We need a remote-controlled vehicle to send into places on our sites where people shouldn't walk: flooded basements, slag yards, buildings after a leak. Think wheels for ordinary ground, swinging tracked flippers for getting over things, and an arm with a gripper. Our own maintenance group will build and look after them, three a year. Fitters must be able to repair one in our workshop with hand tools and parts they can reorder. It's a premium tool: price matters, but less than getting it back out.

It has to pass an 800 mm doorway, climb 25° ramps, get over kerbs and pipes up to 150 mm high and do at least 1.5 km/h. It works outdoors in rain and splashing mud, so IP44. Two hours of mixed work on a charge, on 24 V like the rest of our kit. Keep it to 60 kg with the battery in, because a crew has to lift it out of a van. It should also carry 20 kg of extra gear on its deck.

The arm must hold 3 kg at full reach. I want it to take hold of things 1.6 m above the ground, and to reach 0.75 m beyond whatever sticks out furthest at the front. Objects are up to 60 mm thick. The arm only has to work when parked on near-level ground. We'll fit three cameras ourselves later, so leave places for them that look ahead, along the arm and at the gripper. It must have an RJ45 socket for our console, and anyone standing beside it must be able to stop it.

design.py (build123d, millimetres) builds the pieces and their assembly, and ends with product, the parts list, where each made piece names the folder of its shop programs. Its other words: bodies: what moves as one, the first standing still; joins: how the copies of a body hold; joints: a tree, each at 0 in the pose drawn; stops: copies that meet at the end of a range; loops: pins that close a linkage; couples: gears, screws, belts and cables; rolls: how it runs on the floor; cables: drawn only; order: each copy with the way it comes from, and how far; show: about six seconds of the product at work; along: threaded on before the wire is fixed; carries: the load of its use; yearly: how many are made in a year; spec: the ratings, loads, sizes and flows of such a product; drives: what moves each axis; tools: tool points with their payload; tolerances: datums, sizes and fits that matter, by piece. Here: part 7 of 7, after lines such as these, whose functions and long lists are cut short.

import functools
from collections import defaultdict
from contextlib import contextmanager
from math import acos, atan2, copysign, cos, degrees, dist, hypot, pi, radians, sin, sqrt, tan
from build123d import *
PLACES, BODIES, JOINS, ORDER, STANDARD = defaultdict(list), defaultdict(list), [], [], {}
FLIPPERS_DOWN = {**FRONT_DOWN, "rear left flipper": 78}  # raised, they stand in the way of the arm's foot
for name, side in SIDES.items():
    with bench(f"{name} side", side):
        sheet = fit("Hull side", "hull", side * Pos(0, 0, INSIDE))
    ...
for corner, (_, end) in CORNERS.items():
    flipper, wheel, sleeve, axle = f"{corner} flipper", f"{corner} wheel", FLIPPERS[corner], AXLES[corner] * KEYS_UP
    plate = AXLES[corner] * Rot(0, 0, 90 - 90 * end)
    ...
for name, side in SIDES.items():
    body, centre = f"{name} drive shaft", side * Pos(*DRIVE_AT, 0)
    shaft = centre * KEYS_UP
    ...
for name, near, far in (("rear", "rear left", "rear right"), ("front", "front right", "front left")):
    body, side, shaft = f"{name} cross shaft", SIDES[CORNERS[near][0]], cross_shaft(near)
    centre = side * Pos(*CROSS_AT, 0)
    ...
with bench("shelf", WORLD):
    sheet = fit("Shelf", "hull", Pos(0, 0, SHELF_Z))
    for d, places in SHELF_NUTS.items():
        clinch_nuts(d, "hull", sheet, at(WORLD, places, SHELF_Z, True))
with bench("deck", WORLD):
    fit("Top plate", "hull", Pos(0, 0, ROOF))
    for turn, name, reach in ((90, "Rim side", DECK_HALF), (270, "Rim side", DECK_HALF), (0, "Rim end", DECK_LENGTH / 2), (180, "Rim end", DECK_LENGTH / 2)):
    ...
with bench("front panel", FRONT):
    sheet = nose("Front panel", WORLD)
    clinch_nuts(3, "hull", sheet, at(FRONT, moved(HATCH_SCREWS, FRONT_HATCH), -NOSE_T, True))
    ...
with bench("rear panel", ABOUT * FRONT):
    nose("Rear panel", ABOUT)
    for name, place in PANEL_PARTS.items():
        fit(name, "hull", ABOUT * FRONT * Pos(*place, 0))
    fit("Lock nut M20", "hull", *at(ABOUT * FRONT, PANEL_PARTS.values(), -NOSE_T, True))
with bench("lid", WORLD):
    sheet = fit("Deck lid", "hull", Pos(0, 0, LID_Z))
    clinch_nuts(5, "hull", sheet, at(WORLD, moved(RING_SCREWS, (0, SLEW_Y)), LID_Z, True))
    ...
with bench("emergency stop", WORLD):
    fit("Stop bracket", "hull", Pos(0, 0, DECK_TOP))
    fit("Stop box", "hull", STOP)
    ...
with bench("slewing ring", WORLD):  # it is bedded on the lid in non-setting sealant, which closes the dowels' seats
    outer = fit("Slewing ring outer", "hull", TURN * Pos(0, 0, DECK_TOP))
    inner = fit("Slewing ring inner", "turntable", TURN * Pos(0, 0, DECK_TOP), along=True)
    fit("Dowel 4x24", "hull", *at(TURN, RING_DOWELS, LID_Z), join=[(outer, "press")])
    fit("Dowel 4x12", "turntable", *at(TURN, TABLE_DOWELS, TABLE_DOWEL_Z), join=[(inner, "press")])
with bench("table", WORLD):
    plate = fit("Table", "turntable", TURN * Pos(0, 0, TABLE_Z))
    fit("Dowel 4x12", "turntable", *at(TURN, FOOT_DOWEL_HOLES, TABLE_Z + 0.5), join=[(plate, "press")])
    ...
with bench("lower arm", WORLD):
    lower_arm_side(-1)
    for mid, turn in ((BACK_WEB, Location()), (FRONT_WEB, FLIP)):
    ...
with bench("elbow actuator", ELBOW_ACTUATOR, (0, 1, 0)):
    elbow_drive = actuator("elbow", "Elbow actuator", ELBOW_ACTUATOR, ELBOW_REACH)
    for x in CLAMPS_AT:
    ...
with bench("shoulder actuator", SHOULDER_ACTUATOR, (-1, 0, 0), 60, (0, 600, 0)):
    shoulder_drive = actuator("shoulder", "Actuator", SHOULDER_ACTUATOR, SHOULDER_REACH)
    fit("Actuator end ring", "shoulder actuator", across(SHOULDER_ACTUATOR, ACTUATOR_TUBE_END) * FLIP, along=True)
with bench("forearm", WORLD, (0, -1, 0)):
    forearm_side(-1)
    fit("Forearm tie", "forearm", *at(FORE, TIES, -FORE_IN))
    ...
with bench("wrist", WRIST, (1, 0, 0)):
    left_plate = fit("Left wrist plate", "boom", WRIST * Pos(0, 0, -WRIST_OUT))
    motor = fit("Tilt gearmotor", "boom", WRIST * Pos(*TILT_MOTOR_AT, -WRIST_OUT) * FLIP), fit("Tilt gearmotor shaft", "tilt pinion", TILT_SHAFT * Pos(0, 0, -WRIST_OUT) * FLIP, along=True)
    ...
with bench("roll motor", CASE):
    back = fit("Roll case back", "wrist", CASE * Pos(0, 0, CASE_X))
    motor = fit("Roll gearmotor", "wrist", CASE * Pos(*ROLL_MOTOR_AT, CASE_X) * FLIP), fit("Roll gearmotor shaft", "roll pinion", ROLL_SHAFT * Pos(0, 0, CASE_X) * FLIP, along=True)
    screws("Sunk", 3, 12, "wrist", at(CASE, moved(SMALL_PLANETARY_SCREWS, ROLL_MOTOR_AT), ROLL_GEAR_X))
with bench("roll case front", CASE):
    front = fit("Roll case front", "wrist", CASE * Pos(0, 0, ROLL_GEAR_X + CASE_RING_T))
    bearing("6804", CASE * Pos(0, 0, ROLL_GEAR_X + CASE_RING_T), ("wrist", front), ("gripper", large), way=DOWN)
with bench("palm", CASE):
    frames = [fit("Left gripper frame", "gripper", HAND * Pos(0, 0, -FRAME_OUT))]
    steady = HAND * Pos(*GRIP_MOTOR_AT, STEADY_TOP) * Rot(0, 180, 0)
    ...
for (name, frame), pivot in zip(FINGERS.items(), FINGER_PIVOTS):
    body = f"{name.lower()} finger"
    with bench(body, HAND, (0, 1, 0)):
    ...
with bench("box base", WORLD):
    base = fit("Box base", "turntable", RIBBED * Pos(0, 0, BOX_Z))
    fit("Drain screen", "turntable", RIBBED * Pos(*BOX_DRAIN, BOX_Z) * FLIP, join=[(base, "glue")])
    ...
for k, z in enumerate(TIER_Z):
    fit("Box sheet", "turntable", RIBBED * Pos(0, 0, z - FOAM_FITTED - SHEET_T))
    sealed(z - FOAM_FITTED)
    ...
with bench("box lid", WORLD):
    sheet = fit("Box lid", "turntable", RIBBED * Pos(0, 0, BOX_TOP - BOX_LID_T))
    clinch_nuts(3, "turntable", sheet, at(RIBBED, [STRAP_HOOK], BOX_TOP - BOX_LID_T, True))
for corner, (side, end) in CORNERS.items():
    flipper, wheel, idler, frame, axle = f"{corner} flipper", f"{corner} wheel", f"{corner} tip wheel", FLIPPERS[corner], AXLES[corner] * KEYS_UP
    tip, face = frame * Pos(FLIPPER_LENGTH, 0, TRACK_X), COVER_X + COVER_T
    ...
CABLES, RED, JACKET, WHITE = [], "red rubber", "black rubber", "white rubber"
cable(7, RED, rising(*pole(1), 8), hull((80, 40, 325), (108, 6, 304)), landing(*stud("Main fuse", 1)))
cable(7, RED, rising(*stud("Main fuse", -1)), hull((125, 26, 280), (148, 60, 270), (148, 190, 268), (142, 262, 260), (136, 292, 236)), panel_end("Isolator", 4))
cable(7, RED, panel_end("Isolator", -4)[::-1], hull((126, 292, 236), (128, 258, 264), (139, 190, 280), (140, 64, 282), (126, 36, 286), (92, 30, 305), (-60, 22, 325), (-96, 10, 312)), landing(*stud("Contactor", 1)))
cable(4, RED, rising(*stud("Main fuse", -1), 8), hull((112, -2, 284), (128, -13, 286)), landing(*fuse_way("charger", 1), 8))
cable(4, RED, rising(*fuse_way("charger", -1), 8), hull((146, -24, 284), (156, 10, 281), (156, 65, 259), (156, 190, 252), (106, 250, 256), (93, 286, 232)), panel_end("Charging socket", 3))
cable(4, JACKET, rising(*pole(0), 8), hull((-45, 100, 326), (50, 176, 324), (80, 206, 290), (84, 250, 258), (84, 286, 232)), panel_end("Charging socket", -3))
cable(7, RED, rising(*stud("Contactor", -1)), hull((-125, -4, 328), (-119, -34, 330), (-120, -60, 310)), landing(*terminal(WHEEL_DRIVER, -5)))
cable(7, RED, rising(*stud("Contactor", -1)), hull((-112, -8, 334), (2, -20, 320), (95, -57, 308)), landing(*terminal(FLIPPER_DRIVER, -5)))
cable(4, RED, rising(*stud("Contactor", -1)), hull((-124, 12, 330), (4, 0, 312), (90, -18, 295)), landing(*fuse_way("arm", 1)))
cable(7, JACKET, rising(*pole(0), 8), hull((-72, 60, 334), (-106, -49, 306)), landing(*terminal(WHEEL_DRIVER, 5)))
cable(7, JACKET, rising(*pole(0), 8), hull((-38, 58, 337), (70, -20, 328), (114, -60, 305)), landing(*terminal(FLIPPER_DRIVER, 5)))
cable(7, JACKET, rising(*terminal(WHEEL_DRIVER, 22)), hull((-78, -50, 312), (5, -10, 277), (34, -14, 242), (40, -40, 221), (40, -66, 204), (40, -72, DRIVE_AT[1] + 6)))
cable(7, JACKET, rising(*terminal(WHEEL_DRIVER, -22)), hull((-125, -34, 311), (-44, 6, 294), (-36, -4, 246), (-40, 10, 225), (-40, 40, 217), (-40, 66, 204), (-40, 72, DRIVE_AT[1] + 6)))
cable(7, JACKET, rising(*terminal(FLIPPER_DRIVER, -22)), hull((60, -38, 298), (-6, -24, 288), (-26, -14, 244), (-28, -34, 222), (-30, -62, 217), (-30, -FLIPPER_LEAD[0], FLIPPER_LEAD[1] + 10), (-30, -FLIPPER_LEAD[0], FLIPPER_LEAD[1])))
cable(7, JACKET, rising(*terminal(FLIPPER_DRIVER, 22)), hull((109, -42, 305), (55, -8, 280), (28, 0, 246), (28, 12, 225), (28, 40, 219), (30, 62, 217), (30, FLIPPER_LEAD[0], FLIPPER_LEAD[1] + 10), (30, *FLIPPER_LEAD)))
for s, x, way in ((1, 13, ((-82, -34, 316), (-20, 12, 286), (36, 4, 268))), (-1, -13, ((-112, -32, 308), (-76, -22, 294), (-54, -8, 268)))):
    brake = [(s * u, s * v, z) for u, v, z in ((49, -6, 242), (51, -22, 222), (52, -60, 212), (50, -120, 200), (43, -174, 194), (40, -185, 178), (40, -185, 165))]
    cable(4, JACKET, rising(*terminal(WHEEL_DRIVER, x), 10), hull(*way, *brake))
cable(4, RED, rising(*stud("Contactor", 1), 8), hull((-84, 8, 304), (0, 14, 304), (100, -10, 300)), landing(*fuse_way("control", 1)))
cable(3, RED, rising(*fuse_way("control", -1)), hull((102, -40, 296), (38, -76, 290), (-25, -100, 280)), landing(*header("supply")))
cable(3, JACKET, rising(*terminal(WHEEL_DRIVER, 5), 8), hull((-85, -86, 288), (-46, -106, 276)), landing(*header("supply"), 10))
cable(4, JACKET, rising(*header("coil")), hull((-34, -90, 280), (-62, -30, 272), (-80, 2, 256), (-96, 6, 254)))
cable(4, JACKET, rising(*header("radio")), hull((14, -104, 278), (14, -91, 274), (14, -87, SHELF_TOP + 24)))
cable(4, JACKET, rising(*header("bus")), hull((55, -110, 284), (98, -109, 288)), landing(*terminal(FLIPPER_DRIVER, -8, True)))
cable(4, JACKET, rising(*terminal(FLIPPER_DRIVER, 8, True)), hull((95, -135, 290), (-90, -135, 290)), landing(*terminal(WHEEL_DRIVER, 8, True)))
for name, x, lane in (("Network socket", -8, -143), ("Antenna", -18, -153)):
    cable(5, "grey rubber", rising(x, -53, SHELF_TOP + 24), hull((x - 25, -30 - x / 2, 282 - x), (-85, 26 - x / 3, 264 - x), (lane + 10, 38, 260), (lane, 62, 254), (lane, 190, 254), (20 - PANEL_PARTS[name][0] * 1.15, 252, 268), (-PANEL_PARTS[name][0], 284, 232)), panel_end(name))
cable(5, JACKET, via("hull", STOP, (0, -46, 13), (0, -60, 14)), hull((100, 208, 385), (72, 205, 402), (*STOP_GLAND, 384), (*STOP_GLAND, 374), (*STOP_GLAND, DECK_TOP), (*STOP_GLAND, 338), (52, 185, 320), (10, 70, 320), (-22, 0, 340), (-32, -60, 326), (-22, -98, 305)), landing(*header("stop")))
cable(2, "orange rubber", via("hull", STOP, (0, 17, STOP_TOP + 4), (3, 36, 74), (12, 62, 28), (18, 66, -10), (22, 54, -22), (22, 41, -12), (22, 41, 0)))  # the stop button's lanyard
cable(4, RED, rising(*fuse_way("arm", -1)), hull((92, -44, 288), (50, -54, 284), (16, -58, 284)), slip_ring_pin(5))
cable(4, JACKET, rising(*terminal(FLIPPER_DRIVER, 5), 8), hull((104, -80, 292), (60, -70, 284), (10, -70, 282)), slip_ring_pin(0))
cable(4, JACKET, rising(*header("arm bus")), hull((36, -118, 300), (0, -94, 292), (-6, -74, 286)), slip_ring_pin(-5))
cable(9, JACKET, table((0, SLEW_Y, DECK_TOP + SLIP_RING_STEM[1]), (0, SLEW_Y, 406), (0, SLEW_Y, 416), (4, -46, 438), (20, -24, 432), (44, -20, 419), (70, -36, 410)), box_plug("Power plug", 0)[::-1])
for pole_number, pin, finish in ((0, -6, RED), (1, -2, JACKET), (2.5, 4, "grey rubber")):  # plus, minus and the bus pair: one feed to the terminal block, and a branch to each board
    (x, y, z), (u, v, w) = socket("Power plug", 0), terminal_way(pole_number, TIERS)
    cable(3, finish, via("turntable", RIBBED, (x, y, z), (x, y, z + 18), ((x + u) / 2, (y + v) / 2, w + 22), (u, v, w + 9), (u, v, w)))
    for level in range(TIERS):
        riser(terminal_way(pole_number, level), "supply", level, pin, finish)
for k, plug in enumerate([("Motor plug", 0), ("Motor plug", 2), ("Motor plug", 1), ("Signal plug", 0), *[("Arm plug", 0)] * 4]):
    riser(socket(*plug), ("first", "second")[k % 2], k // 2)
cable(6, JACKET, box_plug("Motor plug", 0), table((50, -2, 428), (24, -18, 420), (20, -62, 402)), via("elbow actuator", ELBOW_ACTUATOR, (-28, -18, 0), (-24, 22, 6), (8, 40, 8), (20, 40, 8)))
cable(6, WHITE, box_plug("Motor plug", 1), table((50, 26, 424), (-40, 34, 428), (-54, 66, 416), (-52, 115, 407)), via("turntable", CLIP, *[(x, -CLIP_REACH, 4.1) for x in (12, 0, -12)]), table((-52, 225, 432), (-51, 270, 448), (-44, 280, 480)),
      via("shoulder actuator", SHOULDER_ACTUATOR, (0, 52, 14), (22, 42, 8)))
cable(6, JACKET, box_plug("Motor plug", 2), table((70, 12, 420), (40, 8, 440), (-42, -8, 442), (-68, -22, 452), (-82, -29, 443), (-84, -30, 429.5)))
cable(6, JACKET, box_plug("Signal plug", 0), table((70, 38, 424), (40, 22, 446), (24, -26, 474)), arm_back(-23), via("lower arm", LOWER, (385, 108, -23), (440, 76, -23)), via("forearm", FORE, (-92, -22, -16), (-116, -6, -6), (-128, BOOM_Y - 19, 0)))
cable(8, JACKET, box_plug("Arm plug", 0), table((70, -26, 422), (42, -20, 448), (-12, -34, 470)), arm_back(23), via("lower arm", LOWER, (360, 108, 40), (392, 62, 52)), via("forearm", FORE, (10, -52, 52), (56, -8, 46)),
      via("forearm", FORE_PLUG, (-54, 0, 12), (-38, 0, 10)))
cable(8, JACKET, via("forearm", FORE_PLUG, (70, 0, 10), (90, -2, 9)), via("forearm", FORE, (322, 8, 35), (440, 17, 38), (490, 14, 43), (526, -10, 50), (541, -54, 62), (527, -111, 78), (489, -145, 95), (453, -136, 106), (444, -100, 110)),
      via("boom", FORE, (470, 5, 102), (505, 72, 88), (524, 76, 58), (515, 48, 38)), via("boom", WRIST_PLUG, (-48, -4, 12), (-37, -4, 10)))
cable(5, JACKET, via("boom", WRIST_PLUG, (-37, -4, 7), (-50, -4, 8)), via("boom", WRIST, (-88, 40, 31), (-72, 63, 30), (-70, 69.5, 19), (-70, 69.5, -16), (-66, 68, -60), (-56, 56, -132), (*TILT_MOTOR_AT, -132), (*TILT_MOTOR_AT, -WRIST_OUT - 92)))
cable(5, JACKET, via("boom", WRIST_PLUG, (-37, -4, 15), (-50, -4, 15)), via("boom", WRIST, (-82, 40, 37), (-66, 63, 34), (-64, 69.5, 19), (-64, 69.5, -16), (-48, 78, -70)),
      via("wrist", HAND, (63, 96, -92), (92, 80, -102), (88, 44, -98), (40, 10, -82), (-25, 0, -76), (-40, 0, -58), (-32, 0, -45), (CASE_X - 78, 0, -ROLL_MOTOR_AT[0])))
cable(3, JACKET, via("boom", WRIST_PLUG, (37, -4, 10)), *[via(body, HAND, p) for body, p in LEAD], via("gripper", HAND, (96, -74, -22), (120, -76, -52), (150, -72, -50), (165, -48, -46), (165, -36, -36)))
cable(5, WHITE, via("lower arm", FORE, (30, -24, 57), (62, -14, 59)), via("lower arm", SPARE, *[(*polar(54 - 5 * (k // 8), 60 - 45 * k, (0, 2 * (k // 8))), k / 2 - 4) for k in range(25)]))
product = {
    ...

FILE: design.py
    # 24 V, 70 A: battery, main fuse, isolator, contactor, then both motor controllers (10 mm2); the charging socket joins behind the main fuse, by the 10 A way.
    # The wheels draw 26 A rated and 42 A at their limit, the flippers 12 and 15 A, the arm 8 A and the control 2 A.
    # 24 V, 2 A: from the isolator by the 3 A way to the control board, which feeds the radio bridge and the contactor's coil, and makes 5 V, 0.5 A.
    # Stop button: its closed contact lies in series with the contactor's coil, so it cuts every drive and lets every brake fall; the cable passes the lid's gland.
    # Wheel motors have no sensor, and a brake on their controller's brake output, with a lead of its own; flipper motors a potentiometer and limit switches. Each has one channel and one cable.
    # 24 V, 15 A: contactor, the 15 A way, through the slip ring with the RS-485 bus to the blue plug, and by one 2.5 mm2 core a pole to the terminal block.
    # From there 1.3 mm2 cores and a bus pair branch to four driver boards with 5 V and two channels each, limited to 2.9 A or less. The control board terminates and biases the bus.
    # Every channel measures its current, and has a filtered input for a potentiometer and an RS-422 clock pair and data pair for an SSI encoder. All of these know their place again after a stop.
    # Limit switches lie in their motor's own circuit, each bridged by a diode.
    # Board 1: elbow actuator and slew motor, each with its potentiometer. Board 2: shoulder actuator with its potentiometer; boom motor, on doubled pins, with its encoder.
    # Board 3: tilt and roll motors with their encoders. Board 4: grip motor with its potentiometer, and both wrist brakes. With one 5 V pair, these nineteen cores share the M16, forearm and wrist plugs.
    # The encoders' pairs are twisted and screened from the motors' cores.
    "cables": CABLES,
    "order": ORDER,
    "show": [
        {"move": {"roll": 300, **FLIPPERS_DOWN}, "seconds": 1.6},
        {"move": {"turntable": 30, "shoulder": 40, "elbow": 44, "boom": 150, "wrist tilt": -60, "lower finger": 20}, "seconds": 1.6},
        {"move": {"lower finger": 4}, "seconds": 0.6},
        {"move": {"turntable": -35, "shoulder": 5, "elbow": 90, "wrist tilt": -80, "wrist roll": 90}, "seconds": 1.8},
        {"move": {"turntable": 0, "shoulder": 0, "elbow": 0, "boom": 0, "wrist tilt": 0, "wrist roll": 0, "lower finger": 0}, "seconds": 1.4},
    ],
    "spec": {"grams": 60000, "volts": 24, "watts": 200, "run_hours": 2, "ip": 44},
}
